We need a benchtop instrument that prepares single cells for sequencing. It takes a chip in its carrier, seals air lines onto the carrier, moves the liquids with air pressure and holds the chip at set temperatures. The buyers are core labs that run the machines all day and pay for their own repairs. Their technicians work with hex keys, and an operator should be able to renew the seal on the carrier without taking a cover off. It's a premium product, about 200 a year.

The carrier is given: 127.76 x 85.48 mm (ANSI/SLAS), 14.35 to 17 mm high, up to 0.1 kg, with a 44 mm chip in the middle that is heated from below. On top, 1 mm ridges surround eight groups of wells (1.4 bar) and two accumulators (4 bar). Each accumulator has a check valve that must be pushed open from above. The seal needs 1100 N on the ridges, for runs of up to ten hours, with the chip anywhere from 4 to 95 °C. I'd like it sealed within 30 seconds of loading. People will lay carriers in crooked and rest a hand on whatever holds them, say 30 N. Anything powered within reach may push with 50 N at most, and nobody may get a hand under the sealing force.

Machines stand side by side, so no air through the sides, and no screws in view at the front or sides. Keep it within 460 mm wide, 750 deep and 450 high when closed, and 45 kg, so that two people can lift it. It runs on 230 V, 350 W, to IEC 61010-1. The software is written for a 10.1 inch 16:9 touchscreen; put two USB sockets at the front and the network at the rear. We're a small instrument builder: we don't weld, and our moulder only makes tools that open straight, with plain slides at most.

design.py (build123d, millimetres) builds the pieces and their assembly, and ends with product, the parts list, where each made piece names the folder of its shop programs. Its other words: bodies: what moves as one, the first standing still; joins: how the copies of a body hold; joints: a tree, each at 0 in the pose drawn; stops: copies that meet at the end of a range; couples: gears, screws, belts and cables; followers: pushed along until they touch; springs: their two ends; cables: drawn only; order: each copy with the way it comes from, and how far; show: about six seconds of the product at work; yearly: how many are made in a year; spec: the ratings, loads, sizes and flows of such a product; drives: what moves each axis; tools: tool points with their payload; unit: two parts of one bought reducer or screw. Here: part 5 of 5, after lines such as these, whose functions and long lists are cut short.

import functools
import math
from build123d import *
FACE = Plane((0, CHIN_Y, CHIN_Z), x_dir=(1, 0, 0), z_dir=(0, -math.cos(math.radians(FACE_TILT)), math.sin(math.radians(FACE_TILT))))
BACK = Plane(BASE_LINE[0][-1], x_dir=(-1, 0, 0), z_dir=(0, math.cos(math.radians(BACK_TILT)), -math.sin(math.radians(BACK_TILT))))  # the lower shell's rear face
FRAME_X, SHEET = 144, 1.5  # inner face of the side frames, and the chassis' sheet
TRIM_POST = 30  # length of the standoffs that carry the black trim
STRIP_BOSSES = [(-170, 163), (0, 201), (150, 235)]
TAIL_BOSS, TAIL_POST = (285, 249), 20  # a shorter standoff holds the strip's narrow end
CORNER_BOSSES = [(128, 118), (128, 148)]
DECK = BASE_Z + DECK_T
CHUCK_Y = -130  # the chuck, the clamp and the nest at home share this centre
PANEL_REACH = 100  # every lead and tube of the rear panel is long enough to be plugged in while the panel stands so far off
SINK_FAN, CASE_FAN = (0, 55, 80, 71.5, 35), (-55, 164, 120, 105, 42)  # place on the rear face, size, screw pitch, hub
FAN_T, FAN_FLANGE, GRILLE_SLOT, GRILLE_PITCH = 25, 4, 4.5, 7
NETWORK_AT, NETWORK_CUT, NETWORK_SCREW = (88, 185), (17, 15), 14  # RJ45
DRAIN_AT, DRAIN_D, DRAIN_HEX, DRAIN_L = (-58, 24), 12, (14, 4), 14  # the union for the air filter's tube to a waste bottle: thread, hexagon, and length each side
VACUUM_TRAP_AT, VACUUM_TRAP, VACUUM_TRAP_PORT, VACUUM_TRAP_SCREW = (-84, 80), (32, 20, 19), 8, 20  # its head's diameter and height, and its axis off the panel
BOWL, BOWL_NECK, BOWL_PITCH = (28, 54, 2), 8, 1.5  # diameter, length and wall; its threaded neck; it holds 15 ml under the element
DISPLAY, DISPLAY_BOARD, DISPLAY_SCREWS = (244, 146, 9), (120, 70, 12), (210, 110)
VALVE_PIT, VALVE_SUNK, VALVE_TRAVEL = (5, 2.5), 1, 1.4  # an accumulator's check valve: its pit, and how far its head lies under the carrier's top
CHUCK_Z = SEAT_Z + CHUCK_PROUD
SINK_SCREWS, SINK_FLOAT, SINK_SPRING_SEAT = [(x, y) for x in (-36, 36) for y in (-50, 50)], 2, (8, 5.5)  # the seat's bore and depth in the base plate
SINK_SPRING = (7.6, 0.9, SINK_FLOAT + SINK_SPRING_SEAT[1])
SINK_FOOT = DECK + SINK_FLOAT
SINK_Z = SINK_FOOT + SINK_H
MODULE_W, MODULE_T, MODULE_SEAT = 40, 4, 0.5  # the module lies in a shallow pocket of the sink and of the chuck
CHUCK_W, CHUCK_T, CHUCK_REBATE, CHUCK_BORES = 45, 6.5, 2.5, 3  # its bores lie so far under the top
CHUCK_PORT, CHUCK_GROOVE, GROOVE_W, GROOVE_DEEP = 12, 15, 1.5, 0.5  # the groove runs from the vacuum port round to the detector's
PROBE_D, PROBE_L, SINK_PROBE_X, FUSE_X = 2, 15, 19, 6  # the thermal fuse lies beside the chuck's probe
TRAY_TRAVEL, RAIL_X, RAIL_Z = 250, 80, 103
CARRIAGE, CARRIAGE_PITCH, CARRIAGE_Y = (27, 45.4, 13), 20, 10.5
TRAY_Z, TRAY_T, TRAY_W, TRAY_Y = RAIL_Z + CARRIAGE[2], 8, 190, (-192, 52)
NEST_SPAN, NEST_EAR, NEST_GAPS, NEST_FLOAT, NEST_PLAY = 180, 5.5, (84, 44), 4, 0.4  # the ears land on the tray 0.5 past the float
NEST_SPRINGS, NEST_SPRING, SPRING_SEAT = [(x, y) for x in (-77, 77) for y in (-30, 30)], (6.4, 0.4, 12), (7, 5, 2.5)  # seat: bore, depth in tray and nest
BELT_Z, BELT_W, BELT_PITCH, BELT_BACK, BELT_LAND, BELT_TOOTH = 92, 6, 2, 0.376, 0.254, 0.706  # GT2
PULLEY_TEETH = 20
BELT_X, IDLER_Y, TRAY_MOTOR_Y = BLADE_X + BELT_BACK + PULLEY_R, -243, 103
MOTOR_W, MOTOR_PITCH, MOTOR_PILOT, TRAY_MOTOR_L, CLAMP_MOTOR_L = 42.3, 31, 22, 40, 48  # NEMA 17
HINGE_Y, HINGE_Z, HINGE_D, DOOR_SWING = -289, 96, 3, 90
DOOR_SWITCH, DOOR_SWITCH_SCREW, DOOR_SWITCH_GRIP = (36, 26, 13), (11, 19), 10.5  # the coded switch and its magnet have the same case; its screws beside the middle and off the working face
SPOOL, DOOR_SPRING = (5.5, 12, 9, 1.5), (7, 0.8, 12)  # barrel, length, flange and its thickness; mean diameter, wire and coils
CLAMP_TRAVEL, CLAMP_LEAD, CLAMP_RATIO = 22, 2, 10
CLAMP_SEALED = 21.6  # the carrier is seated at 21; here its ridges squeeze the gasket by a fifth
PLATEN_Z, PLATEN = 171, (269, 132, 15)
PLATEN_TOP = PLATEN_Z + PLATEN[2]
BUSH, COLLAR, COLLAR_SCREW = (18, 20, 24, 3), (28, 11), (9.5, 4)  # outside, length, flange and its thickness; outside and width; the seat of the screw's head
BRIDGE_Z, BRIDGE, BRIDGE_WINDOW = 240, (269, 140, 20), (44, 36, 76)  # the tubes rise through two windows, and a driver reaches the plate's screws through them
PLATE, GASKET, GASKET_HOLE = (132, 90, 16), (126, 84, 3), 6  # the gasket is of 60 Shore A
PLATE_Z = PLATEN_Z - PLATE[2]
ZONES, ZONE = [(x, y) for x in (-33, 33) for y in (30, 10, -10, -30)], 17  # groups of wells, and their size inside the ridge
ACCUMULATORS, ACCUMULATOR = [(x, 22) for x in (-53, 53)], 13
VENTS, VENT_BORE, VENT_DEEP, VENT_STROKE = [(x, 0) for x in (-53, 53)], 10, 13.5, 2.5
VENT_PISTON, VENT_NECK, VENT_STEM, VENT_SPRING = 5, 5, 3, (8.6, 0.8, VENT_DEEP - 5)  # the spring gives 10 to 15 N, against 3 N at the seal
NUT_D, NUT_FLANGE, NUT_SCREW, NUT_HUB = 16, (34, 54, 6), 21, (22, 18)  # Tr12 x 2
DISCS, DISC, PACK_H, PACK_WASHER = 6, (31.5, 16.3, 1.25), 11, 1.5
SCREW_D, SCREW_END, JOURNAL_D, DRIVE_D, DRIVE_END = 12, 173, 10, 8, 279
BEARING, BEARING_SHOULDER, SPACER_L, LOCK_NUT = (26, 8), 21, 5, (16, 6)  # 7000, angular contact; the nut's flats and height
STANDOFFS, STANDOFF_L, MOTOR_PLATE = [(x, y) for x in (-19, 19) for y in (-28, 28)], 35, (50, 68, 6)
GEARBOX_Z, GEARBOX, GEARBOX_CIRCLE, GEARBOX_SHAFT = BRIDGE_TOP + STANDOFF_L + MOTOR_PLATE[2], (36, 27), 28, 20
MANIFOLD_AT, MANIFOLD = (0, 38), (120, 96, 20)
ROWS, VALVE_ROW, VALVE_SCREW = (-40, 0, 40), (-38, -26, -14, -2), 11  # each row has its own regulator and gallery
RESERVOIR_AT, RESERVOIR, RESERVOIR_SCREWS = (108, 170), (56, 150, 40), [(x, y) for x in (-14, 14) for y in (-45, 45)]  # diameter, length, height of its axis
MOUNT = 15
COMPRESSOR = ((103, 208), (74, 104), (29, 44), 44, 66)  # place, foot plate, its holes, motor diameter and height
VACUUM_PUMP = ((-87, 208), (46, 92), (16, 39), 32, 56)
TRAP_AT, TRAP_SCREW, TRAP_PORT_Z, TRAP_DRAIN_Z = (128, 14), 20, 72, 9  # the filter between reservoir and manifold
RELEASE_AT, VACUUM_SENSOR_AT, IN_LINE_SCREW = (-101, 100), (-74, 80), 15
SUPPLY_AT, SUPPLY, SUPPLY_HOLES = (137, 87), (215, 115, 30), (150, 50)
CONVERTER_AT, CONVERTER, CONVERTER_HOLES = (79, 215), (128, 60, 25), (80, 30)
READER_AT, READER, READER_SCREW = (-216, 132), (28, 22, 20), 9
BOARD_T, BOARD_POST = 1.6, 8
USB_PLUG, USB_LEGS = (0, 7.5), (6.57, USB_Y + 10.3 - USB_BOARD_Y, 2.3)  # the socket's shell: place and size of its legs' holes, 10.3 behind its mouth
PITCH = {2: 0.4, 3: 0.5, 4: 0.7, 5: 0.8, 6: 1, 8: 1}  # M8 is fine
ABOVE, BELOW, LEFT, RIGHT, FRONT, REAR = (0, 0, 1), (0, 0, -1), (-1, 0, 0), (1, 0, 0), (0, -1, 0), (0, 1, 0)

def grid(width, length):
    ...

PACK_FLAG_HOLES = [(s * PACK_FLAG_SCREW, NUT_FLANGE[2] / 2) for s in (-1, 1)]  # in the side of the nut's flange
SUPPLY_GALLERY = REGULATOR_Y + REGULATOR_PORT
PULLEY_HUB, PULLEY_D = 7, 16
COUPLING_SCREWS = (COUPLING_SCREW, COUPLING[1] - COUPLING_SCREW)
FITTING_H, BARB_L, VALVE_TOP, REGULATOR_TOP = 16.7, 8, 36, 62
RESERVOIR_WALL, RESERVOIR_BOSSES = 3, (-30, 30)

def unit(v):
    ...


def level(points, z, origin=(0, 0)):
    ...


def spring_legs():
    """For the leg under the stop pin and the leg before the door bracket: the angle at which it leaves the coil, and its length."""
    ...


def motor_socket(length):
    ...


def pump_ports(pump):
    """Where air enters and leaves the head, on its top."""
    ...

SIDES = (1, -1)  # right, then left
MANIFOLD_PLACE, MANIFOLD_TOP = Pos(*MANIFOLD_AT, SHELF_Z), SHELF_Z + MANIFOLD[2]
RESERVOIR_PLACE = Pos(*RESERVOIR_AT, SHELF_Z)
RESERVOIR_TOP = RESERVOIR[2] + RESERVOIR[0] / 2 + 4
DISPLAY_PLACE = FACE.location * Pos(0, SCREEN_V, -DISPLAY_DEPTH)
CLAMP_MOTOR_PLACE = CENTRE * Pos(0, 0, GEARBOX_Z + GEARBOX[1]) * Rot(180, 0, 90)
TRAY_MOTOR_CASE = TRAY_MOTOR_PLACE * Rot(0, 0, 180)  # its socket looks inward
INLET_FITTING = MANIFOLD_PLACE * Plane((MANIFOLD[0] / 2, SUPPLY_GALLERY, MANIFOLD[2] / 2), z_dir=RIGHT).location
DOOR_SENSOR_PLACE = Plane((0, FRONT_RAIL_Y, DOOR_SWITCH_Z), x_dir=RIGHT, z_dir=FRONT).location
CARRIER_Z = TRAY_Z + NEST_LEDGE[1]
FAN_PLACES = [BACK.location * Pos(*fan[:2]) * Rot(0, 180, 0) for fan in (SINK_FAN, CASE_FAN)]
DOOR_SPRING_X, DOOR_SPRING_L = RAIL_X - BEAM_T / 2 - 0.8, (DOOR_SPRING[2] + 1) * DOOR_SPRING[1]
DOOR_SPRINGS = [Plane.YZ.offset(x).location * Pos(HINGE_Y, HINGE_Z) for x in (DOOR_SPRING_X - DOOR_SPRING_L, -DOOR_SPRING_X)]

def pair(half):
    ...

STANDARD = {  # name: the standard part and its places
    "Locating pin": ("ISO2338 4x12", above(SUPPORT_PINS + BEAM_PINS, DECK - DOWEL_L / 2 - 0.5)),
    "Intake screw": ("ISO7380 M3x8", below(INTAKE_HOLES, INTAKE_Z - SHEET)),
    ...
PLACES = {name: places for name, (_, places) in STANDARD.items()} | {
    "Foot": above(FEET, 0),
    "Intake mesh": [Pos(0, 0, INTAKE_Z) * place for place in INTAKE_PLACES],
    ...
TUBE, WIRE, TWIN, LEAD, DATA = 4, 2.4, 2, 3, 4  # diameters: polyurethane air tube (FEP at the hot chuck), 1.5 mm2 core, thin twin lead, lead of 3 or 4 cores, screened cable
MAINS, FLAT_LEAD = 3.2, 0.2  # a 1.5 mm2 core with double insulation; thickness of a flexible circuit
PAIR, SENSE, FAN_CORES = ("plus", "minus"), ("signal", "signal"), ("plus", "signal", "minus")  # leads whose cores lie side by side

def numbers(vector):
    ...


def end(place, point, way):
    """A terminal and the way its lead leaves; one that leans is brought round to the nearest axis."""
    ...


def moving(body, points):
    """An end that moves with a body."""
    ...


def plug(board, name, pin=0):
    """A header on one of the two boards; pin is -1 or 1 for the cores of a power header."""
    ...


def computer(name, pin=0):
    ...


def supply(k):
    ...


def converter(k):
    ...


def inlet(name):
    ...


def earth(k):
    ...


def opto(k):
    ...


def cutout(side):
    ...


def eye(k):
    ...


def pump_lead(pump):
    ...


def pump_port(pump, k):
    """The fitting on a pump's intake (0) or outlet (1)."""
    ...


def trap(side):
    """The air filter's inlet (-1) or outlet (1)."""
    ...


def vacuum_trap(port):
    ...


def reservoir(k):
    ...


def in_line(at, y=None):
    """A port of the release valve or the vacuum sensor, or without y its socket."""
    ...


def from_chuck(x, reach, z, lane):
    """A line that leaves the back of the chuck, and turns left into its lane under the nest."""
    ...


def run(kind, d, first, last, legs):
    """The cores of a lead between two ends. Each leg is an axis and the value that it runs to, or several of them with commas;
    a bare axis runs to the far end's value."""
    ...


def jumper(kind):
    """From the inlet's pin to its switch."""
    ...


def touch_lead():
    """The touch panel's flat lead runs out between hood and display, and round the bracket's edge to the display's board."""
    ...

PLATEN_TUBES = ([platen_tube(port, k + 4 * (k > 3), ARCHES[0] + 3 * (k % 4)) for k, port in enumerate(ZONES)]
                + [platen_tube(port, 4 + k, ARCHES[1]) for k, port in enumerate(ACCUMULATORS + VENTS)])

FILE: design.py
PORT_Z, MODULE_Z = CHUCK_Z - CHUCK_BORES, SINK_Z - MODULE_SEAT + MODULE_T / 2
VALVE_LEGS = ["z212 x-18 z196 y x", "z212 x-16 y x", "z216 x-16 y x", "z220 x-16 y x", "z230 y x", "z212 x24 y76 x y",
              "z214 x22 y x", "z226 x24 y z210 x", "z230 y z206 x", "z212 x62 z196 y x", "z212 x62 y z192 x", "z216 x64 y134 z188 x y"]
VACUUM_LOOP = "y240 x-4 y170 x28 y220 x y244 y272,z"  # the two tubes to the vacuum trap lie on the duct, one on the other
REGULATOR_LEGS = ["z244 y x", "z246 y x", "z244 x66 y x"]

# Rails. Mains, 100 to 240 V 4 A: inlet, its T6.3 A fuse and switch, supply, in double-insulated cores that keep 10 from the vacuum pump.
# The earth goes to a stud on the left frame, and on to the supply and the rear panel.
# 24 V 14.6 A from the supply: bridge board (7.5 A fuse), controller (7.5 A fuse) and converter. On the controller each group of thin leads has its own resettable fuse:
# two groups of valves, the regulators and the fans 0.5 A each, vacuum pump 0.75 A, door switch and eyes 0.1 A each; the compressor's is 3 A.
# 12 V 5 A from the converter: computer, and through it the display. 5 V 1 A on the controller: its logic and the sensors. 5 V of the computer's USB: reader, touch panel, sockets.
# Tray motor, set to 0.8 A so that it can't hurt a finger, and clamp motor, set to 1.3 A: one DRV8825 each, with its fault line on an input.
# The door switch has two contacts: one wakes the clamp's driver, the other closes the relay that feeds it. Gates pass the tray's steps only with the clamp up,
# and the clamp's downward steps only with the tray home; the tray keeps its holding current, and the clamp may rise wherever the tray is.
# All through a run the controller watches the light beam of the nut's flag, and drives the clamp down again whenever it clears.
# Module, up to 5.4 A of smoothed current: the bridge board, through the sink's cut-out; the chuck's thermal fuse switches that board off.
# Compressor, 1.9 A, and vacuum pump, 0.5 A: one IRLZ44N each.
# Twelve valves and the release valve, 42 mA: one IRLML2060 each. Regulators: 24 V and I2C. Fans: 24 V, with their pulses on two inputs.
# Four optical switches, the two eyes and two transducers: inputs of the controller. Two Pt1000 probes: its ADS1120, against one reference resistor.
# The computer's RS-232 port goes to the controller's MAX202, the one's output to the other's input.
# Neither axis needs a brake or an encoder, and the instrument has no stop button: the mains switch cuts all. Without power a spanner on the lock nut raises the clamp.
# The leads of display and touch panel lie in a loop on the lead tray, so that the hood can be lifted by 150 to unplug them.
RUNS = [  # kind, diameter, the two ends, and the legs between them
    ("air", TUBE, pump_port(COMPRESSOR, 1), reservoir(0), "z142 x84 y34 x z"),
    ("air", TUBE, reservoir(1), trap(-1), "y-28 z146 x,z117 z"),
    ("air", TUBE, trap(1), end(INLET_FITTING, (0, 0, FITTING_H), ABOVE), "y43 z116 x125,y38,z136 z208 x96,y z"),
    ("vacuum", TUBE, from_chuck(-CHUCK_PORT, CHUCK_W / 2 + BARB_L, PORT_Z, -86), vacuum_trap("inlet"), f"x-60 y104 y134,z120 {VACUUM_LOOP}"),
    ("vacuum", TUBE, from_chuck(CHUCK_PORT, CHUCK_W / 2 + BARB_L, PORT_Z, -74), in_line(VACUUM_SENSOR_AT, 0), "x-56 z72 y x-108 z102 x"),
    ("vacuum", TUBE, in_line(RELEASE_AT, 5.5), vacuum_trap("outlet"), f"z124.2 x-60 {VACUUM_LOOP}"),
    ("vacuum", TUBE, in_line(RELEASE_AT, -5.5), pump_port(VACUUM_PUMP, 0), "z142 x-42 y x"),
    ("drain", TUBE, end(Pos(*TRAP_AT, DECK), (-15, 0, TRAP_DRAIN_Z), LEFT), end(PLACES["Drain union"][0], (0, 0, -DRAIN_L), BELOW), "x98 y68 x y196 z110 y240 z"),
    ("live", MAINS, inlet("live out"), supply(0), "y234 z94 y251 y274,z64 z x"),
    ("neutral", MAINS, inlet("neutral out"), supply(1), "y234 z94 y251 y274,z64 z x"),
    ("earth", WIRE, earth(1), supply(2), "z104 x-108 z x"),
    ("earth", WIRE, inlet("earth"), earth(0), "y226 z y298 x"),
    ("earth", WIRE, earth(3), earth(2), "x-26 z160 y x"),
    ("plus", WIRE, supply(8), converter(0), "y258 z182 y x-108 z"),
    ("plus", WIRE, supply(7), plug("controller", "power", -1), "y262 z186 y x"),
    ("plus", WIRE, supply(6), plug("bridge", "power", -1), "y270 z190 y200 x,y170 y"),
    ("minus", WIRE, supply(5), converter(1), "y274 z196 y200 x-116,y170 y38 z y"),
    ("minus", WIRE, supply(4), plug("controller", "power", 1), "y278 z190 x-96 y x"),
    ("minus", WIRE, supply(3), plug("bridge", "power", 1), "y282 z202 y210 x,y180 y"),
    ("plus", WIRE, converter(2), computer("power", -1), "x y"),
    ("minus", WIRE, converter(3), computer("power", 1), "x y"),
    ("plus", WIRE, from_chuck(2 - MODULE_W / 2, MODULE_W / 2 + 8, MODULE_Z, -90), cutout(1), "x-52 z82 x-69 y z"),
    ("plus", WIRE, cutout(-1), plug("bridge", "load", -1), "x-69 y72 z82 x-90 z192 y30 x,y10 y"),
    ("minus", WIRE, from_chuck(MODULE_W / 2 - 2, MODULE_W / 2 + 8, MODULE_Z, -68), plug("bridge", "load", 1), "x-56 y80 z142 x-88 z198 y50 x,y20 y"),
    *[(PAIR, TWIN, end(place, (5.2, 0, VALVE_TOP - 2), ABOVE), plug("controller", f"valve {k + 1}"), legs) for k, (place, legs) in enumerate(zip(PLACES["Valve"], VALVE_LEGS))],
    *[("signal", LEAD, end(place, (0, 0, REGULATOR_TOP), ABOVE), plug("controller", f"regulator {k + 1}"), legs) for k, (place, legs) in enumerate(zip(PLACES["Regulator"], REGULATOR_LEGS))],
    (SENSE, TWIN, from_chuck(0, CHUCK_W / 2 + 3, PORT_Z, -81.5), plug("controller", "chuck"), "x-52 z76 y76 x-94 z174 y92 z190 y x"),
    (SENSE, TWIN, from_chuck(FUSE_X, CHUCK_W / 2 + 3, PORT_Z, -78), plug("bridge", "fuse"), "x-52 z80 y76 x z178 y"),
    (SENSE, TWIN, moving("stack", end(PLACES["Probe"][1], (0, 0, 3), ABOVE)), plug("controller", "sink"), "y-231 z60 x-64 y84 x-94 z170 x-110 z186 y x"),
    ("signal", LEAD, opto(0), plug("controller", "tray home"), "z52 y76 z188 x y"),
    ("signal", LEAD, opto(1), plug("controller", "tray out"), "z52 x-137.2,z54.4 y-28 z192 x y"),
    ("signal", LEAD, end(DOOR_SENSOR_PLACE, (-DOOR_SWITCH[0] / 2, 5, DOOR_SWITCH[2] / 2), LEFT), plug("controller", "door"),
     "x-40 x-70,y-268 x-140.35 z213.6 y-34 y-14,z226 y4 x-84 y x"),
    ("signal", LEAD, eye(0), plug("controller", "right eye"), "z178 x80 y x"),
    ("signal", LEAD, eye(1), plug("controller", "left eye"), "z232 x-62 y z188 x"),
    ("signal", LEAD, in_line(VACUUM_SENSOR_AT), plug("controller", "vacuum"), "z68 y106 x-90 y84 z188 y x"),
    (PAIR, TWIN, in_line(RELEASE_AT), plug("controller", "release"), "z116 x y262 z194 y"),
    (PAIR, LEAD, pump_lead(VACUUM_PUMP), plug("controller", "vacuum pump"), "y257 x-50 z188 x4 y x"),
    ("signal", LEAD, opto(2), plug("controller", "clamp up"), "x138 y82 z194 x y"),
    ("signal", LEAD, [*moving("platen", opto(3)), (Vector(66, 0, 210), Vector(REAR))], plug("controller", "clamp down"), "y"),
    ("signal", LEAD, end(RESERVOIR_PLACE, (0, RESERVOIR_BOSSES[0], RESERVOIR_TOP + 30), ABOVE), plug("controller", "pressure"), "z268 x"),
    ("data", DATA, end(CLAMP_MOTOR_PLACE, motor_socket(CLAMP_MOTOR_L), RIGHT), plug("controller", "clamp motor"), "y-172 z330 x z263.2 y-90 y-60,z270 y"),
    ("data", DATA, end(TRAY_MOTOR_CASE, motor_socket(TRAY_MOTOR_L), RIGHT), plug("controller", "tray motor"), "x50 y260 z190 x8 y x"),
    (PAIR, DATA, pump_lead(COMPRESSOR), plug("controller", "compressor"), "y266 z190 x y"),
    (FAN_CORES, LEAD, end(FAN_PLACES[0], (SINK_FAN[2] / 2 - 0.2, 0, FAN_T / 2), RIGHT), plug("controller", "sink fan"), "x54 y260 z194 y212 x y"),
    (FAN_CORES, LEAD, end(FAN_PLACES[1], (0.2 - CASE_FAN[2] / 2, 0, FAN_T / 2), LEFT), plug("controller", "case fan"), "x-16 z198 y208 x y"),
    ("signal", LEAD, plug("bridge", "control"), plug("controller", "bridge"), "z190 y x"),
    ("signal", LEAD, computer("serial"), plug("controller", "serial"), "z210 y z188 x"),
    ("data", DATA, end(BACK.location * Pos(*NETWORK_AT), (0, 0, -28), BELOW), computer("network"), "y281 x-26 y253 x-78 x,y"),
    ("data", DATA, end(DISPLAY_PLACE, (-40, 0, -DISPLAY[2] - DISPLAY_BOARD[2]), BELOW), computer("display"), "y-216 z207.8 x30 y-254 x-138.8 y-226 y-196,z210.1 y10 x-84 y66 z156 x z186 y"),
    ("data", LEAD, end(DISPLAY_PLACE, (-20, 0, -DISPLAY[2] - DISPLAY_BOARD[2]), BELOW), computer("touch"), "y-224 z211.4 x24 y-254 x-137.25 y-226 y-196,z213.6 y8 x y164 z184 y"),
    ("data", LEAD, end(Pos(-FRAME_X, *READER_AT), (READER[2] / 2, 0, -READER[1] / 2), BELOW), computer("reader"), "z104 x-137.2,z84 z57.6 y-32 z196 x y"),
    ("data", LEAD, end(PLACES["USB board"][1], (*USB_PLUG, BOARD_T), ABOVE), computer("left"), "z54.4 x-140.4,y-238 y-28 z182 y-12 x,y8 y"),
    ("data", LEAD, end(PLACES["USB board"][0], (*USB_PLUG, BOARD_T), ABOVE), computer("right"), "z56 x106 x76,z19 x-76 x-110,z57.6 x-140.4 y-32 z200 x y"),
]
CABLES = [*PLATEN_TUBES, jumper("live"), jumper("neutral"), touch_lead(), *(core for lead in RUNS for core in run(*lead))]


# ---------------------------------------------------------------- the product
def copies(*names):
    """The copies of pieces; a name with a slice stands for some of them."""
    out = []
    for name in names:
        name, part = (name, slice(None)) if isinstance(name, str) else name
        out += [f"{name}-{k + 1}" for k in range(len(PLACES.get(name, [0])))][part]
    return out


def one(name, k):
    return name, slice(k, k + 1)


def half(name, k):
    """The right (0) or left (1) half of the copies."""
    count = len(PLACES[name]) // 2
    return name, slice(k * count, (k + 1) * count)


def trim_of(name, k):
    """The copies at the right (0) or left (1) strip and corner."""
    strips, corners = len(STRIP_BOSSES), len(CORNER_BOSSES)
    return (name, slice(k * strips, (k + 1) * strips)), (name, slice(2 * strips + k * corners, 2 * strips + (k + 1) * corners))


def put(way, travel, *names):
    return [{"put": copies(*names), "from": numbers(way), "travel": travel}]


def fit(travel, *names):
    """Steps for screws and the like, each along its own axis."""
    steps = []
    for name in names:
        ways = {}
        for copy in copies(name):
            piece, k = copy.rsplit("-", 1)
            ways.setdefault(tuple(numbers(Plane(PLACES[piece][int(k) - 1]).z_dir)), []).append(copy)
        steps += [{"put": group, "from": list(way), "travel": travel} for way, group in ways.items()]
    return steps


def group(name, first, steps, way, travel):
    """Built aside on its first piece, then put in as one."""
    move = {"path": [numbers(v) for v in way]} if travel is None else {"from": numbers(way), "travel": travel}
    return [{"group": name, "steps": [{"put": copies(first)}, *steps]}, {"put": [f"@{name}"], **move}]


def thread(d, start, way, length, male=False, pitch=None):
    return {"male": male, "d": d, "pitch": pitch or PITCH[d], "from": numbers(start), "to": numbers(Vector(start) + Vector(way) * length)}


def holes(d, points, z, way, length):
    return [thread(d, p, way, length) for p in level(points, z)]


def stud(d, length, pitch=None):
    return [thread(d, (0, 0, 0), BELOW, length, True, pitch)]


def made(material, finish, *names):
    return {name: {"folder": name.lower().replace(" ", "_"), "material": material, "finish": finish} for name in names}


def bought(name, material, finish, grams, threads=(), **more):
    return {"bought": name, "material": material, "finish": finish, "grams": grams, **({"threads": list(threads)} if threads else {}), **more}


def joined(how, first, second):
    """Joins copy by copy; a single copy on the second side takes them all."""
    first, second = copies(first), copies(second)
    return [[a, second[k * len(second) // len(first)], how] for k, a in enumerate(first)]


RAIL_UNIT = "profile rail and carriage miniature 12, long, 295 long, 3.72 kN"
STEPPER = "NEMA 17 stepper motor 42 x 40, 24 V 1.7 A, D shaft 5, 0.42 N m"
GEARED = "NEMA 17 stepper motor 42 x 48, 24 V 2 A, 0.55 N m, with planetary gearbox 10:1, D shaft 8"
LEAD_SET = "trapezoidal lead screw Tr12 x 2 with machined end and flanged bronze nut"
ANGULAR = "angular contact ball bearing 7000, 10 x 26 x 8"
IDLER = "toothed idler pulley GT2, 20 teeth, on two ball bearings, bore 5"
CHIP_CARRIER = "microfluidic chip in its carrier with two sprung check valves, 127.76 x 85.48"
LIQUID_TRAP = "vacuum liquid trap with screw-off bowl 15 ml and hydrophobic membrane element that shuts when wet, push-in ports 4 mm"
FANS = ("axial fan 80 x 80 x 25, 24 V 3.6 W, 100 m3/h, 115 Pa", "axial fan 120 x 120 x 25, 24 V 2.4 W, 105 m3/h, 35 Pa")
BLACK, NICKEL, STEEL = "black plastic", "nickel", "ground steel"

PIECES = {
    **made("PC-ABS V0", "#939dd2 paint", "Hood", "Screen surround", "Right skirt", "Left skirt", "Lower shell", "Front bevel", "Right bevel", "Left bevel"),
    **made("PC", "#0c0c0e plastic", "Door", "Right corner", "Left corner", "Right strip", "Left strip"),
    **made("foam", "black rubber", "Glass tape", "Duct seal", "Fan seal"),
    **made("silicone", "#b5482f rubber", "Gasket"),
    **made("aluminium 6061-T6", "anodised aluminium", "Base plate", "Support", "Beam", "Platen", "Interface plate", "Bridge", "Motor plate", "Manifold"),
    **made("aluminium 6061-T6", "black anodised aluminium", "Tray", "Nest"),
    **made("aluminium 6061-T6", NICKEL, "Chuck"),
    **made("aluminium 6063-T6", "aluminium", "Heat sink"),
    **made("steel DC01", "zinc steel", "Right frame", "Left frame", "Shelf", "Hood bracket", "Display bracket", "Duct", "Blade", "Motor bracket", "Idler bracket",
           "Door bracket", "Inner cover", "Rear panel", "Front rail", "Pack flag", "Pack bracket", "Intake frame", "Eye bracket", "Lead tray"),
    **made("mild steel S235", "zinc steel", "Retainer", "Switch plate"),
    **made("steel DC01", "black paint", "Rear rail", "Bulkhead"),
    **made("phenolic laminate", "#7a4a22 plastic", "Insulating frame"),
    **made("acetal (POM)", "white plastic", "Pad", "Door cam", "Spool"),
    **made("steel C45", STEEL, "Post"),
    **made("stainless steel 420", STEEL, "Hinge pin"),
    **made("stainless steel 303", "stainless steel", "Vent pin"),
    **made("stainless steel 304", "stainless steel", "Stack spring", "Sink spring", "Nest spring", "Vent spring"),
    **{name: piece | {"flexible": True} for name, piece in made("stainless spring steel 301", "stainless steel", "Right door spring", "Left door spring").items()},
    **made("FR4", "green", "Controller board", "Bridge board", "USB board"),
    **{name: {"bought": part} for name, (part, _) in STANDARD.items()},
    "Front glass": bought("strengthened cover glass 2 mm, cut to shape", "glass", "clear", 340),
    "Touch panel": bought("capacitive touch sensor 10.1 inch, 235 x 143 x 0.9, with 1 mm of optical adhesive over its active area", "glass", "clear", 100),
    "Display": bought("10.1 inch 16:9 display with video and touch controllers, 12 V 6 W", "steel", "#45598f plastic", 560, holes(3, grid(*DISPLAY_SCREWS), -DISPLAY[2], ABOVE, 5.5)),
    "Foot": bought("square rubber foot 36 x 13.5 with steel washer, screw hole M6", "rubber", "black rubber", 20),
    "Intake mesh": bought("woven wire mesh, pitch 2, wire 0.5, cut to shape", "stainless steel 304", "stainless steel", 6),
    "Trim post": bought("brass spacer bolt M3, 30 long, with stud and tapped end", "brass", "brass", 6.7, stud(3, 6) + [thread(3, (0, 0, TRIM_POST), BELOW, 6)]),
    "Tail post": bought("brass spacer bolt M3, 20 long, with stud and tapped end", "brass", "brass", 4.4, stud(3, 6) + [thread(3, (0, 0, TAIL_POST), BELOW, 6)]),
    "Motor standoff": bought("brass spacer bolt M4, 35 long, with stud and tapped end", "brass", "brass", 12.6, stud(4, 8) + [thread(4, (0, 0, STANDOFF_L), BELOW, 8)]),
    "Thermoelectric module": bought("thermoelectric module 40 x 40 x 4, 24 V 130 W, cycling grade, edge sealed", "alumina", "white plastic", 26),
    "Barb": bought("hose barb M3 for 4 x 2.5 mm tube", "stainless steel 303", "stainless steel", 0.5, stud(3, 3)),
    "Probe": bought("Pt1000 temperature probe 2 x 15", "stainless steel 304", "stainless steel", 0.4),
    "Thermal fuse": bought("thermal fuse 130 C, 1 A, in a sleeve 2 x 15", "alumina", "white plastic", 0.3),
    "Cut-out": bought("bimetal disc thermostat, 80 C, opens when hot, 10 A", "phenolic", BLACK, 6),
    "Rail": bought(RAIL_UNIT, "bearing steel", STEEL, 192),
    "Carriage": bought(RAIL_UNIT, "bearing steel", STEEL, 54, holes(3, grid(CARRIAGE_PITCH, CARRIAGE_PITCH), CARRIAGE[2], BELOW, 3.5)),
    "Buffer": bought("rubber stop 10 x 10 with M3 stud", "rubber", "black rubber", 1.6, stud(3, 6)),
    **dict.fromkeys(("Nest guide", "Sink screw"), bought("shoulder screw 4 x 10, M3, 12.9", "alloy steel 12.9", "blackened steel", 2.1, stud(3, 7))),
    "Stack screw": bought("shoulder screw 4 x 25, M3, 12.9", "alloy steel 12.9", "blackened steel", 3.6, stud(3, 7)),
    "Nut guide": bought("shoulder screw 6 x 20, M5, ISO 7379, 12.9", "alloy steel 12.9", "blackened steel", 8.2, stud(5, 9.5)),
    "Chip carrier": bought(CHIP_CARRIER, "PS", "#d8dde2 plastic", 70),
    "Carrier valve": bought(CHIP_CARRIER, "PS", "white plastic", 0.05),
    "Belt": bought("timing belt GT2, 6 wide, 732 long", "rubber", "black rubber", 5.5, flexible=True),
    "Belt plate": bought("toothed clamp plate for GT2 belt, 6 wide", "aluminium 6061", "aluminium", 4),
    "Tray motor": bought(STEPPER, "laminated steel", "black paint", 215, holes(3, grid(MOTOR_PITCH, MOTOR_PITCH), 0, BELOW, 4.5)),
    "Tray rotor": bought(STEPPER, "steel", STEEL, 65),
    "Pulley": bought("timing pulley GT2, 20 teeth, 6 mm belt, bore 5", "aluminium 6061", "aluminium", 6,
                     [thread(3, Vector(way) * 2.5 + (0, 0, PULLEY_HUB / 2), way, 5.5) for way in (RIGHT, REAR)]),
    "Idler hub": bought(IDLER, "bearing steel", STEEL, 2.5),
    "Idler wheel": bought(IDLER, "aluminium 6061", "aluminium", 4),
    "Opto switch": bought("slotted optical switch, slot 5, 5 V 20 mA", "PBT", BLACK, 4),
    "Door sensor": bought("coded magnetic door safety switch 36 x 26 x 13, two contacts, 24 V 0.1 A, makes at 8", "PBT", BLACK, 20),
    "Door magnet": bought("coded magnet 36 x 26 x 13 for a door safety switch", "PBT", BLACK, 20),
    "Carrier eye": bought("retro-reflective laser sensor, class 1, polarised, beam 2, range 1000, 24 V 15 mA, NPN", "PBT", BLACK, 6),
    "Reflector": bought("micro-prism reflector 24 x 28, two screw holes", "acrylic", "#b8b2b0 plastic", 3),
    "Collar": bought("slit clamping collar 12 x 28 x 11, screw M4", "steel", "blackened steel", 38, [thread(4, (COLLAR_SCREW[0], -0.75, COLLAR[1] / 2), FRONT, 7.2)]),
    "Bush": bought("flanged sintered bush 12 x 18 x 20, flange 24 x 3", "sintered bronze", "bronze", 22.6),
    "Fitting": bought("push-in pneumatic fitting M5, 4 mm tube, straight, 10 bar", "brass", NICKEL, 7.7, stud(5, 4)),
    "Inlet fitting": bought("push-in pneumatic fitting M8x1, 4 mm tube, straight, 10 bar", "brass", NICKEL, 11, stud(8, 7)),
    "Check valve": bought("check valve M5 with push-in fitting for 4 mm tube, 10 bar", "brass", NICKEL, 8, stud(5, 4)),
    "Pack washer": bought("hardened washer 16.3 x 32 x 1.5", "spring steel", "blackened steel", 7),
    "Disc spring": bought("Belleville spring 31.5 x 16.3 x 1.25, 1910 N, drawn as preloaded", "spring steel 51CrV4", "blackened steel", 5.6),
    "Lead nut": bought(LEAD_SET, "bronze", "bronze", 145, [thread(3, (NUT_FLANGE[0] / 2, y, z), LEFT, 7) for y, z in PACK_FLAG_HOLES]),
    "Lead screw": bought(LEAD_SET, "steel C45", "bright steel", 76, [thread(JOURNAL_D, (0, 0, 2 * BEARING[1] + 3), ABOVE, SPACER_L + 4, True, 0.75)]),
    "Inner ring": bought(ANGULAR, "bearing steel", STEEL, 6),
    "Outer ring": bought(ANGULAR, "bearing steel", STEEL, 13),
    "Spacer": bought("spacer sleeve 10.2 x 15 x 5, steel", "steel", "zinc steel", 3.7),
    "Lock nut": bought("bearing lock nut M10x0.75 with set screw M3, 16 across flats, 6 high", "steel", "blackened steel", 6.5,
                       [thread(JOURNAL_D, (0, 0, 0), ABOVE, LOCK_NUT[1], pitch=0.75), thread(3, (0, JOURNAL_D / 2, LOCK_NUT[1] / 2), REAR, 3)]),
    "Coupling": bought("shaft coupling 20 x 25, bores 8, set screws M4", "aluminium 7075", "aluminium", 17, [thread(4, (DRIVE_D / 2, 0, z), RIGHT, 6) for z in COUPLING_SCREWS]),
    "Gear case": bought(GEARED, "steel", "bright steel", 130, holes(3, grid(GEARBOX_CIRCLE / math.sqrt(2), GEARBOX_CIRCLE / math.sqrt(2)), 0, ABOVE, 5)),
    "Gear output": bought(GEARED, "steel", STEEL, 90),
    "Clamp motor": bought(GEARED, "laminated steel", "black paint", 275),
    "Clamp rotor": bought(GEARED, "steel", STEEL, 85),
    "Compressor": bought("oil-free diaphragm compressor 24 V 45 W, 5 bar, 8 l/min", "aluminium", "dark grey paint", 1250, [thread(5, p, BELOW, 6) for p in pump_ports(COMPRESSOR)]),
    "Vacuum pump": bought("oil-free diaphragm vacuum pump 24 V 12 W, 80 kPa below ambient", "aluminium", "dark grey paint", 480, [thread(5, p, BELOW, 6) for p in pump_ports(VACUUM_PUMP)]),
    "Mount": bought("rubber buffer mount 15 x 15 M4, stud and tapped hole", "rubber", "black rubber", 7.6, stud(4, 7) + [thread(4, (0, 0, MOUNT), BELOW, 6)]),
    "Air filter": bought("sintered air filter and silencer M5, 5 micron", "sintered bronze", "bronze", 9, stud(5, 4)),
    "Trap": bought("air filter 0.3 micron and water trap with automatic float drain and foot, push-in ports 4 mm, 1.5 to 10 bar", "PC", "#cfd6dc plastic", 95),
    "Vacuum trap": bought(LIQUID_TRAP, "PBT", BLACK, 32, [
        *holes(4, pair(VACUUM_TRAP_SCREW), 0, ABOVE, 7.5), thread(BOWL[0], (0, -VACUUM_TRAP[1] / 2, VACUUM_TRAP[2]), REAR, BOWL_NECK, pitch=BOWL_PITCH)]),
    "Trap bowl": bought(LIQUID_TRAP, "PC", "clear", 11, stud(BOWL[0], BOWL_NECK, BOWL_PITCH)),
    "Drain union": bought("push-in bulkhead union M12x1, 4 mm tube", "brass", NICKEL, 18, [thread(DRAIN_D, (0, 0, 0), BELOW, DRAIN_L, True, 1)]),
    "Drain nut": bought("thin panel nut M12x1, 14 across flats, 4 high", "brass", NICKEL, 2, [thread(DRAIN_D, (0, 0, 0), ABOVE, DRAIN_HEX[1], pitch=1)]),
    "Release valve": bought("in-line solenoid valve 3/2 for vacuum, 24 V 1 W, push-in ports 4 mm", "PBT", BLACK, 25),
    "Vacuum sensor": bought("vacuum transducer 0 to -100 kPa, 5 V, push-in port 4 mm", "PBT", BLACK, 15),
    "Reservoir": bought("air reservoir 0.26 l, 10 bar, with feet and push-in ports 4 mm", "stainless steel 304", "stainless steel", 480,
                        holes(4, RESERVOIR_SCREWS, 0, ABOVE, 7.5) + holes(8, [(0, y) for y in RESERVOIR_BOSSES], RESERVOIR_TOP, BELOW, 7)),
    "Relief valve": bought("pressure relief valve M8x1, 6 bar", "brass", "brass", 25, stud(8, 7)),
    "Pressure sensor": bought("pressure transducer M8x1, 0 to 10 bar, 5 V", "stainless steel 304", "stainless steel", 40, stud(8, 7)),
    "Plug": bought("screw plug DIN908 M8x1, steel, hexagon socket 4", "steel", "zinc steel", 5.1, stud(8, 8)),
    "Plug ring": bought("flat sealing ring DIN 7603 8 x 11.5 x 1, aluminium, for M8", "aluminium", "aluminium", 0.14),
    "Valve": bought("solenoid valve 3/2, 10 mm wide, 24 V 1 W, 7 bar, with base gasket and push-in outlet 4 mm", "PBT", "#d9d9d4 plastic", 18),
    "Regulator": bought("electronic pressure regulator 0 to 4 bar with sensor and base gasket, 24 V 3 W", "aluminium", "#30343a plastic", 120),
    "Supply": bought("enclosed power supply 100 to 240 V, 24 V 350 W, 14.6 A, 215 x 115 x 30", "aluminium", "aluminium", 760, holes(4, grid(*SUPPLY_HOLES), 0, ABOVE, 4)),
    "Converter": bought("enclosed DC/DC converter 24 V to 12 V, 60 W, 128 x 60 x 25", "aluminium", "aluminium", 290, holes(3, grid(*CONVERTER_HOLES), 0, ABOVE, 5.5)),
    "Mains inlet": bought("IEC appliance inlet with switch and fuse, C14, 10 A, screwed", "PA6", BLACK, 30),
    "Ring terminal": bought("crimp ring terminal M4, 1.5-2.5 mm2", "copper, tinned", "tin", 0.8),
    "Network socket": bought("RJ45 panel coupler with flange", "PBT", BLACK, 12, holes(3, pair(NETWORK_SCREW), 0, BELOW, 6)),
    "Sink fan": bought(FANS[0], "PBT", BLACK, 44),
    "Sink impeller": bought(FANS[0], "PBT", "dark grey plastic", 30),
    "Case fan": bought(FANS[1], "PBT", BLACK, 102),
    "Case impeller": bought(FANS[1], "PBT", "dark grey plastic", 70),

    "Computer": bought("3.5 inch single-board computer with heat sink, storage drive and RS-232 port, 12 V 25 W", "FR4", "#1d5c3a plastic", 420),
    "USB socket": bought("USB type A socket, horizontal, through-hole", "steel", NICKEL, 1.6),
    "Barcode reader": bought("barcode scan module, USB, 5 V 1 W", "ABS", BLACK, 25, holes(3, pair(READER_SCREW), 0, ABOVE, 5.5)),
    "Grommet": bought("rubber grommet for a 25 mm hole, 25 x 19, 1.5 mm panel", "rubber", "black rubber", 2.5, flexible=True),
    "Loom clip": bought("nylon P-clip 10 mm, 10 wide, M4, black", "PA6", BLACK, 0.85, flexible=True),
    "Lead clip": bought("nylon P-clip 8 mm, 10 wide, M4, black", "PA6", BLACK, 0.75, flexible=True),
    "Bridge clip": bought("nylon P-clip 4 mm, 10 wide, M4, black", "PA6", BLACK, 0.55, flexible=True),
}

# The nut drives the platen through the preloaded disc springs. They give way by up to 1 when the platen meets more than 1050 N,
# and here the nut is one body with the platen
BODIES = {
    "frame": ["Base plate-1"],
    "tray": copies("Tray", "Carriage", "Carriage screw", ("Blade", slice(2)), "Blade screw", "Belt plate", "Belt plate screw", "Belt plate nut", "Nest guide", "Nest spring",
                   "Reflector", "Reflector screw"),
    "nest": copies("Nest", "Chip carrier"),
    "left valve": copies(one("Carrier valve", 0)),
    "right valve": copies(one("Carrier valve", 1)),
    "stack": copies("Heat sink", "Sink screw", "Thermoelectric module", "Chuck", "Insulating frame", "Stack spring", "Stack screw", "Barb", "Probe", "Thermal fuse",
                    "Cut-out", "Cut-out screw"),
    "door": copies("Door", "Door insert", "Door bracket", "Door washer", "Door screw", "Door cam", "Cam screw", "Door magnet", "Magnet nut", "Magnet screw"),
    "pulley": copies("Tray rotor", "Pulley", "Pulley screw"),
    "idler": copies("Idler wheel"),
    "platen": copies("Platen", "Bush", "Interface plate", "Gasket", "Plate pin", "Port seal", "Cylinder seal", "Plate screw", ("Fitting", slice(12)), "Vent spring",
                     "Pack washer", "Disc spring", "Lead nut", "Nut guide", one("Blade", 2), "Flag screw", "Gasket pin",
                     "Pack flag", "Pack flag screw", "Pack bracket", "Pack bracket screw", one("Opto switch", 3), half("Clamp switch screw", 1)),
    "left vent": copies(one("Vent pin", 0), one("Piston seal", 0)),
    "right vent": copies(one("Vent pin", 1), one("Piston seal", 1)),
    "screw": copies("Lead screw", "Inner ring", "Spacer", "Lock nut", "Lock nut screw", "Coupling", "Coupling screw", "Gear output"),
    "rotor": copies("Clamp rotor"),
}

# No liquid locker comes near a plastic: the screws of the door, its cams and its magnet have a dry nylon patch.
JOINS = [
    *[j for part in ("Screen surround", "Right skirt", "Left skirt", "Glass tape") for j in joined("glue", part, "Hood")],
    *[j for part in ("Front bevel", "Right bevel", "Left bevel") for j in joined("glue", part, "Lower shell")],
    *joined("glue", "Front glass", "Glass tape"), *joined("glue", "Touch panel", "Front glass"), *joined("glue", "Touch panel", "Glass tape"),
    *joined("glue", "Duct seal", "Duct"), *joined("glue", "Fan seal", "Duct"),
    *joined("press", "Gasket pin", "Interface plate"), *joined("press", "Gasket pin", "Gasket"),
    *joined("press", "Door sensor nut", "Front rail"), *joined("press", "Magnet nut", "Door bracket"),
    *joined("press", "Eye nut", "Eye bracket"), *joined("press", "Lead clip nut", "Lead tray"),
    *joined("glue", one("Probe", 0), "Chuck"), *joined("glue", "Thermal fuse", "Chuck"), *joined("glue", one("Probe", 1), "Heat sink"),
    *joined("press", "Hood insert", "Hood"), *joined("press", "USB insert", "Lower shell"), *joined("press", "Door insert", "Door"),
    *[j for k, side in enumerate(("Right", "Left")) for part, inserts in zip(("strip", "corner"), trim_of("Trim insert", k)) for j in joined("press", inserts, f"{side} {part}")],
    *[j for k, side in enumerate(("Right", "Left")) for nut in ("Rail nut", "Front rail nut", "Panel nut", "Cover nut") for j in joined("press", half(nut, k), f"{side} frame")],
    *joined("press", one("Tail insert", 0), "Right strip"), *joined("press", one("Tail insert", 1), "Left strip"),
    *joined("press", "Shelf nut", "Shelf"), *joined("press", "Board post", "Shelf"), *joined("press", "Clip nut", "Left frame"), *joined("press", "Inlet nut", "Rear panel"),
    *joined("press", one("Earth stud", 0), "Left frame"), *joined("press", one("Earth stud", 1), "Rear panel"),
    *joined("press", "Front hood nut", "Display bracket"), *joined("press", "Rear hood nut", "Hood bracket"),
    *joined("press", "Locating pin", "Base plate"), *joined("press", "Stop pin", "Beam"), *joined("press", "Plate pin", "Interface plate"),
    *joined("press", "Bush", "Platen"), *joined("press", "Inner ring", "Lead screw"),
    *[j for k in (0, 2) for j in joined("clamp", ("Collar", slice(k, k + 2)), ("Post", slice(1, 3)))],
    *joined("snap", "Inner clip", "Hinge pin"), *joined("snap", "Outer clip", "Hinge pin"), *joined("snap", "Grommet", "Shelf"),
    *joined("solder", "USB socket", "USB board"), *joined("rests", "Chip carrier", "Nest"),
]

SCREW_AXIS = {"at": [0, CHUCK_Y, BRIDGE_Z], "axis": ABOVE}
JOINTS = [
    {"name": "tray", "type": "slide", "on": "frame", "moves": "tray", "at": [0, CARRIAGE_Y, TRAY_Z], "axis": FRONT, "range": [0, TRAY_TRAVEL]},
    {"name": "door", "type": "hinge", "on": "frame", "moves": "door", "at": [0, HINGE_Y, HINGE_Z], "axis": RIGHT, "range": [0, DOOR_SWING]},
    {"name": "clamp", "type": "slide", "on": "frame", "moves": "platen", "at": [0, CHUCK_Y, PLATEN_Z], "axis": BELOW, "range": [0, CLAMP_TRAVEL]},
    {"name": "nest", "type": "slide", "on": "tray", "moves": "nest", "at": [0, CHUCK_Y, TRAY_Z], "axis": BELOW, "range": [0, NEST_FLOAT]},
    *[{"name": name, "type": "slide", "on": "platen", "moves": name, "at": [x, CHUCK_Y + y, PLATEN_Z], "axis": BELOW, "range": [0, VENT_STROKE]}
      for name, (x, y) in zip(("left vent", "right vent"), VENTS)],
    *[{"name": name, "type": "slide", "on": "nest", "moves": name, "at": [x, CHUCK_Y + y, CARRIER_Z], "axis": BELOW, "range": [0, VALVE_TRAVEL]}
      for name, (x, y) in zip(("left valve", "right valve"), VENTS)],
    {"name": "stack", "type": "slide", "on": "frame", "moves": "stack", "at": [0, CHUCK_Y, SINK_FOOT], "axis": BELOW, "range": [0, SINK_FLOAT]},
    {"name": "pulley", "type": "hinge", "on": "frame", "moves": "pulley", "at": [BELT_X, TRAY_MOTOR_Y, BELT_Z], "axis": ABOVE},
    {"name": "idler", "type": "hinge", "on": "frame", "moves": "idler", "at": [BELT_X, IDLER_Y, BELT_Z], "axis": ABOVE},
    {"name": "screw", "type": "hinge", "on": "frame", "moves": "screw", **SCREW_AXIS},
    {"name": "rotor", "type": "hinge", "on": "frame", "moves": "rotor", **SCREW_AXIS},
]


def door_spring_ends(k):
    """The tips of the legs: the first lies under the stop pin, the second on the door's bracket."""
    mean, wire, _ = DOOR_SPRING
    tips = [(DOOR_SPRINGS[k] * Pos(mean / 2 * math.cos(a) + leg * side * math.sin(a), mean / 2 * math.sin(a) - leg * side * math.cos(a), z)).position
            for (a, leg, side), z in zip(spring_legs(), (wire / 2, DOOR_SPRING_L - wire / 2)[::SIDES[k]])]
    return {"from": ["frame", numbers(tips[0])], "to": ["door", numbers(tips[1])]}


def coil_ends(name, length, low, high):
    return [{"copy": copy, "from": [low, numbers(place.position)], "to": [body, numbers(place.position + (0, 0, length))]}
            for copy, place, body in zip(copies(name), PLACES[name], high)]


def side_frame_steps(k, side, more):
    """A side frame goes in with its strip and corner already on their posts."""
    way, (strip_inserts, corner_inserts), (strip_posts, corner_posts) = (SIDES[k], 0, 0), trim_of("Trim insert", k), trim_of("Trim post", k)
    return group(f"{side} side", f"{side} frame", [
        *fit(10, half("Rail nut", k), half("Front rail nut", k), half("Panel nut", k), half("Cover nut", k)), *more,
        *group(f"{side} strip with posts", f"{side} strip", fit(20, strip_inserts, strip_posts, one("Tail insert", k), one("Tail post", k)), way, 60),
        *group(f"{side} corner with posts", f"{side} corner", fit(20, corner_inserts, corner_posts), FRONT, 60),
        *fit(15, *trim_of("Trim screw", k), one("Tail screw", k))], way, 150) + fit(20, half("Frame screw", k))


def fan_steps(k, name):
    """A fan goes onto the rear panel; its nuts come in sideways, between its flanges."""
    nuts = list(zip(copies("Fan nut"), PLACES["Fan nut"]))[4 * k:4 * k + 4]
    middle = (FAN_PLACES[k] * Pos(0, 0, FAN_FLANGE)).position
    return [*put(-BACK.z_dir, 30, f"{name} fan", f"{name} impeller"),
            *[{"put": [copy], "from": numbers(unit(place.position - middle)), "travel": 12} for copy, place in nuts], *fit(15, half("Fan screw", k))]


FACE_BACK = -FACE.z_dir
ORDER = [
    {"put": copies("Base plate")}, *put(BELOW, 10, "Intake mesh"), *put(BELOW, 10, "Intake frame"), *fit(20, "Intake screw", "Locating pin", "Sink spring"),
    *group("thermal stack", "Heat sink", [
        *put(ABOVE, 20, "Thermoelectric module"), *group("chuck with ports", "Chuck", fit(25, "Barb", one("Probe", 0), "Thermal fuse"), ABOVE, 20), *put(ABOVE, 20, "Insulating frame"),
        *put(BELOW, 80, "Stack spring"), *fit(100, "Stack screw"), *put(LEFT, 20, "Cut-out"), *fit(25, "Cut-out screw", one("Probe", 1))], ABOVE, 30), *fit(25, "Sink screw"),
    *put(ABOVE, 110, "Support"), *fit(25, "Support screw"), *put(ABOVE, 20, "Pad"), *fit(20, "Pad screw"),
    *group("duct with seals", "Duct", [*put(FRONT, 20, "Duct seal"), *put(REAR, 40, "Fan seal")], ABOVE, 110), *fit(110, "Duct screw"),
    *group("right beam", one("Beam", 0), [
        *fit(45, one("Stop pin", 0)), *put(RIGHT, 30, "Idler bracket"), *fit(20, "Idler bracket screw"), *put(ABOVE, 20, "Idler hub", "Idler wheel"), *fit(25, "Idler screw", "Idler nut")], ABOVE, 110),
    *group("left beam", one("Beam", 1), [
        *fit(45, one("Stop pin", 1)), *fit(20, ("Opto switch", slice(2)), "Tray switch screw")], ABOVE, 110),
    *fit(25, "Beam screw"), *put(ABOVE, 30, "Rail"), *fit(20, "Rail screw"), *put(REAR, 60, "Carriage"), *fit(20, "Buffer"),
    *group("tray drive", "Motor bracket", [
        *put(BELOW, 80, "Tray motor", "Tray rotor"), *fit(20, "Tray motor screw"), *put(ABOVE, 30, "Pulley"), *fit(15, "Pulley screw")], ABOVE, 110), *fit(90, "Motor bracket screw"),
    *group("tray with nest", "Tray", [*fit(20, "Nest spring"), *put(ABOVE, 30, "Nest"), *fit(25, "Nest guide"), *fit(15, "Reflector", "Reflector screw")], ABOVE, 30),
    *fit(20, "Carriage screw"),
    *put(ABOVE, 60, ("Blade", slice(2))), *fit(20, "Blade screw"), {"put": copies("Belt"), "in_place": "threaded"},
    {"put": copies("Belt plate"), "path": [[1.5, 0, 0], [0, 0, 60]]}, *put(REAR, 30, "Belt plate nut"), *fit(20, "Belt plate screw"), *put(ABOVE, 30, "Chip carrier", "Carrier valve"),
    *put(FRONT, 60, "Bulkhead"), *fit(20, "Bulkhead screw"),
    *group("door with arms", "Door", [
        *fit(10, "Door insert"),
        *group("door arms", "Door bracket", [*fit(10, "Magnet nut"), *put(REAR, 40, "Door cam", "Door magnet"), *fit(20, "Cam screw", "Magnet screw")], REAR, 40),
        *fit(15, "Door washer", "Door screw")], FRONT, 60),
    *[step for k, side in enumerate(("Right", "Left")) for step in
      group(f"{side} spring on its spool", one("Spool", k), put((SIDES[k], 0, 0), 20, f"{side} door spring"), (-SIDES[k], 0, 0), 30)],
    *fit(50, "Hinge pin"), *put(BELOW, 20, "Inner clip", "Outer clip"),
    *fit(130, "Post"), *fit(25, "Post screw"), *put(ABOVE, 120, ("Collar", slice(2))), *fit(15, one("Collar screw", 0)),
    {"put": copies(one("Collar screw", 1)), "path": [[0, -30, 0], [0, 0, 100]]},  # comes down behind the bulkhead
    *group("platen with plate", "Platen", [
        *fit(25, "Bush", ("Fitting", slice(12))),
        *group("interface plate with pins", "Interface plate", [
            *fit(20, "Plate pin", "Port seal", "Cylinder seal", "Vent spring"),
            *[step for k in range(2) for step in group(f"vent piston {k + 1}", one("Vent pin", k), fit(10, one("Piston seal", k)), ABOVE, 25)],
            *fit(20, "Gasket pin"), *put(BELOW, 10, "Gasket")], BELOW, 30), *fit(35, "Plate screw"),
        *put(ABOVE, 30, one("Pack washer", 0)), *[step for k in range(DISCS) for step in put(ABOVE, 30, one("Disc spring", k))], *put(ABOVE, 30, one("Pack washer", 1)),
        *group("nut with flag", "Lead nut", [*put(RIGHT, 10, "Pack flag"), *fit(15, "Pack flag screw")], ABOVE, 40), *fit(40, "Nut guide"),
        *group("pack switch", "Pack bracket", fit(20, one("Opto switch", 3), half("Clamp switch screw", 1)), REAR, 40),
        *put(ABOVE, 30, one("Blade", 2)), *fit(50, "Flag screw", "Pack bracket screw")], ABOVE, 100),
    *put(ABOVE, 70, ("Collar", slice(2, 4))), *fit(15, ("Collar screw", slice(2, 4))),
    *group("bridge with screw", "Bridge", [
        *[step for k in (1, 0) for step in put(BELOW, 30, one("Inner ring", k), one("Outer ring", k))], *put(BELOW, 20, "Retainer"), *fit(20, "Retainer screw"),
        *put(BELOW, 60, "Lead screw"), *put(ABOVE, 40, "Spacer"), *put(ABOVE, 40, "Lock nut"), *fit(15, "Lock nut screw"),
        *group("top switch", "Switch plate", fit(20, one("Opto switch", 2), half("Clamp switch screw", 0)), REAR, 30), *fit(20, "Switch plate screw"),
        *put(ABOVE, 20, "Bridge clip"), *fit(15, "Bridge clip screw")], ABOVE, 90),
    *fit(40, "Bridge screw", "Motor standoff"), *put(ABOVE, 40, "Coupling"),
    *group("clamp drive", "Motor plate", [*put(ABOVE, 40, "Gear case", "Gear output", "Clamp motor", "Clamp rotor"), *fit(30, "Gearbox screw")], ABOVE, 40),
    *fit(90, "Motor plate screw"), *fit(30, "Coupling screw"),
    *fit(100, "Mount"), *put(ABOVE, 100, "Compressor", "Vacuum pump", "Trap", "Release valve", "Vacuum sensor"), *fit(100, "Pump screw", "Trap screw", "In-line screw"),
    *fit(30, "Air filter", one("Fitting", 12)), *put(ABOVE, 30, "Check valve"),
    *side_frame_steps(1, "Left", [
        *put(LEFT, 20, one("Earth stud", 0)), *fit(20, one("Ring terminal", 0), "Earth nut", one("Ring terminal", 1), one("Ring terminal", 2), one("Earth lock nut", 0)),
        *fit(15, "Clip nut", "Loom clip", "Clip screw"),
        *put(RIGHT, 30, "Supply", "Converter", "Barcode reader"), *fit(15, "Supply screw", "Converter screw", "Reader screw")]),
    *group("shelf with air and boards", "Shelf", [
        *fit(20, "Shelf nut", "Grommet"), *put(BELOW, 20, "Board post"),
        *group("manifold with valves", "Manifold", [
            *fit(20, "Plug ring", "Plug"), *put(RIGHT, 20, "Inlet fitting"), *fit(20, "Valve"), *fit(50, "Valve screw"), *fit(70, "Regulator", "Regulator screw")], ABOVE, 40),
        *group("eyes on their bracket", "Eye bracket", [*fit(10, "Eye nut"), *put(FRONT, 30, "Carrier eye"), *fit(15, "Eye screw")], BELOW, 30),
        *put(ABOVE, 70, "Reservoir"), *fit(15, "Manifold screw", "Eye bracket screw", "Reservoir screw"), *put(ABOVE, 20, "Relief valve", "Pressure sensor"),
        *put(ABOVE, 70, "Computer", "Controller board", "Bridge board"), *fit(70, "Board screw")], RIGHT, 320),
    *side_frame_steps(0, "Right", []), *fit(15, "Shelf screw"), *put(ABOVE, 60, "Rear rail"), *fit(15, "Rear rail screw"), *put(ABOVE, 40, "Inner cover"), *fit(15, "Cover screw"),
    *group("front rail with switch", "Front rail", [*fit(10, "Door sensor nut"), *put(FRONT, 30, "Door sensor"), *fit(20, "Door sensor screw")], ABOVE, 70), *fit(15, "Front rail screw"),
    *group("lead tray with clip", "Lead tray", [*fit(10, "Lead clip nut"), *put(ABOVE, 20, "Lead clip"), *fit(15, "Lead clip screw")], ABOVE, 70), *fit(20, "Lead tray screw"),
    *group("hood with display", "Hood", [
        *fit(130, "Hood insert"), *put(BELOW, 60, "Right skirt", "Left skirt"), *put(BELOW, 60, "Screen surround"),
        *group("glass with touch panel", "Front glass", [*put(FACE_BACK, 20, "Glass tape"), *put(FACE_BACK, 20, "Touch panel")], FACE.z_dir, 20),
        *group("display on its bracket", "Display bracket", [
            {"put": copies("Front hood nut"), "path": [[0, 0, 2], [0, 30, 0]]}, *put(FACE.z_dir, 30, "Display"), *fit(15, "Display screw")], [FACE_BACK * 40, (0, 0, -220)], None),
        *group("hood bracket with nuts", "Hood bracket", fit(10, "Rear hood nut"), BELOW, 60), *fit(20, "Bracket screw")], ABOVE, 260),
    *fit(40, "Front hood screw", "Rear hood screw"),
    *group("lower shell with sockets", "Lower shell", [
        *fit(60, "USB insert"),
        *[step for k in range(2) for step in group(f"USB port {k + 1}", one("USB board", k), fit(10, one("USB socket", k)), [(0, 16, 0), (0, 0, 80)], None)], *fit(60, "USB screw"),
        *put(ABOVE, 60, "Right bevel", "Left bevel"), *put(ABOVE, 60, "Front bevel")], BELOW, 260), *fit(20, "Shell screw"),
    *group("rear panel with fans", "Rear panel", [
        *fit(10, "Inlet nut"), *put(BACK.z_dir, 20, one("Earth stud", 1)), *fit(20, one("Ring terminal", 3), one("Earth lock nut", 1)),
        *fan_steps(1, "Case"), *fan_steps(0, "Sink"), *put(-BACK.z_dir, 30, "Network socket"), *put(BACK.z_dir, 40, "Mains inlet"), *put(BACK.z_dir, 20, "Vacuum trap", "Trap bowl"),
        *fit(20, "Inlet screw", "Network screw", "Vacuum trap screw", "Drain union", "Drain nut")], BACK.z_dir, PANEL_REACH), *fit(20, "Panel screw"),
    *put(BELOW, 20, "Foot"), *fit(25, "Foot screw"),
]

product = {
    "name": "Single-cell preparation instrument",
    "yearly": 200,
    "pieces": PIECES,
    "bodies": BODIES,
    "joins": JOINS,
    "joints": JOINTS,
    "stops": [
        {"joint": "tray", "at": 0, "between": ["Carriage-1", "Buffer-1"]}, {"joint": "tray", "at": TRAY_TRAVEL, "between": ["Carriage-1", "Buffer-2"]},
        {"joint": "door", "at": 0, "between": ["Door cam-1", "Stop pin-1"]}, {"joint": "door", "at": DOOR_SWING, "between": ["Door cam-1", "Stop pin-1"]},
        {"joint": "clamp", "at": 0, "between": ["Bush-2", "Collar-3"]}, {"joint": "clamp", "at": CLAMP_TRAVEL, "between": ["Gasket-1", "Chip carrier-1"]},
        {"joint": "nest", "at": 0, "between": ["Nest-1", "Nest guide-1"]}, {"joint": "nest", "at": NEST_FLOAT, "between": ["Chip carrier-1", "Pad-1"]},
        {"joint": "stack", "at": 0, "between": ["Sink screw-1", "Base plate-1"]}, {"joint": "stack", "at": SINK_FLOAT, "between": ["Heat sink-1", "Base plate-1"]},
        *[{"joint": name, "at": at, "between": [f"Carrier valve-{k + 1}", "Chip carrier-1"]} for k, name in enumerate(("left valve", "right valve")) for at in (0, VALVE_TRAVEL)],
        *[{"joint": name, "at": at, "between": [f"Vent pin-{k + 1}", stop]} for k, name in enumerate(("left vent", "right vent")) for at, stop in ((0, "Platen-1"), (VENT_STROKE, "Interface plate-1"))],
    ],
    "couples": [
        {"follows": "pulley", "drive": "tray", "ratio": 360 / (PULLEY_TEETH * BELT_PITCH), "between": ["Pulley-1", "Belt plate-1"], "belt": "Belt-1"},
        {"follows": "idler", "drive": "pulley", "between": ["Idler wheel-1", "Pulley-1"], "belt": "Belt-1"},
        {"follows": "screw", "drive": "clamp", "ratio": 360 / CLAMP_LEAD, "between": ["Lead screw-1", "Lead nut-1"], "unit": True},
        {"follows": "rotor", "drive": "screw", "ratio": CLAMP_RATIO, "between": ["Clamp rotor-1", "Gear output-1"], "unit": True},
    ],
    "followers": [
        {"joint": "door", "between": ["Door cam-1", "Tray-1"], "toward": -1}, {"joint": "nest", "between": ["Chip carrier-1", "Gasket-1"], "toward": -1},
        {"joint": "stack", "between": ["Chuck-1", "Chip carrier-1"], "toward": -1},
        *[{"joint": name, "between": [f"Carrier valve-{k + 1}", f"Vent pin-{k + 1}"], "toward": -1} for k, name in enumerate(("left valve", "right valve"))],
    ],
    "springs": [
        *[{"copy": f"{side} door spring-1", **door_spring_ends(k)} for k, side in enumerate(("Right", "Left"))],
        *coil_ends("Nest spring", NEST_SPRING[2], "tray", ["nest"] * 4), *coil_ends("Vent spring", VENT_SPRING[2], "platen", ["left vent", "right vent"]),
        *coil_ends("Sink spring", SINK_SPRING[2], "frame", ["stack"] * 4),
    ],
    # At 1.3 A the clamp's motor gives 0.25 N m, and its screw 2.3 N m, which is 1930 N. It runs the free stroke at full speed, and the last 2 at 0.5 mm/s.
    # Air at 4 bar drives the vent pins, in cylinders that are bored in the interface plate.
    "drives": [
        {"joint": "tray", "by": ["Tray motor-1", "Tray rotor-1"], "rated": 25, "peak": 30, "speed": 50},
        {"joint": "clamp", "by": ["Clamp motor-1", "Clamp rotor-1"], "rated": 1500, "peak": 1850, "speed": 2.5},
        *[{"joint": name, "by": ["Interface plate-1", f"Vent pin-{k + 1}"], "rated": 12, "peak": 17, "speed": 10} for k, name in enumerate(("left vent", "right vent"))],
    ],
    "tools": [{"on": "Nest-1", "at": [0, CHUCK_Y, CARRIER_Z], "payload_kg": 0.1}],
    "cables": CABLES,
    "order": ORDER,
    "show": [
        {"move": {"tray": TRAY_TRAVEL}, "seconds": 1.8}, {"move": {"tray": 0}, "seconds": 1.8}, {"move": {"clamp": CLAMP_SEALED}, "seconds": 1},
        {"move": {"left vent": VENT_STROKE, "right vent": VENT_STROKE}, "seconds": 0.3}, {"move": {"left vent": 0, "right vent": 0}, "seconds": 0.3}, {"move": {"clamp": 0}, "seconds": 0.8},
    ],
    "spec": {
        "size": [410, 672, 401], "grams": 40000, "volts": 230, "watts": 350,
        "work": [{"drive": "pulley", "by": "motor", "out": "tray", "travel": TRAY_TRAVEL, "newtons": 15, "rated": 160},
                 {"drive": "screw", "by": "motor", "out": "clamp", "travel": CLAMP_TRAVEL, "newtons": 1100, "rated": 1900}],
        "loads": [{"in": "Manifold-1", "bar": 5}],
        "flows": [
            {"of": "air", "bar": 5, "bore": 2, "in": numbers(INLET_FITTING.position), "out": numbers((MANIFOLD_PLACE * Pos(ROWS[0], SUPPLY_GALLERY, MANIFOLD[2] - 1)).position)},
            *[{"of": "air", "bar": bar, "bore": 2, "in": [x, CHUCK_Y + y, PLATEN_TOP], "out": [x, CHUCK_Y + y, PLATE_Z - GASKET[2] + 0.5]} for (x, y), bar in ((ZONES[0], 1.4), (ACCUMULATORS[0], 4))],
        ],
    },
}
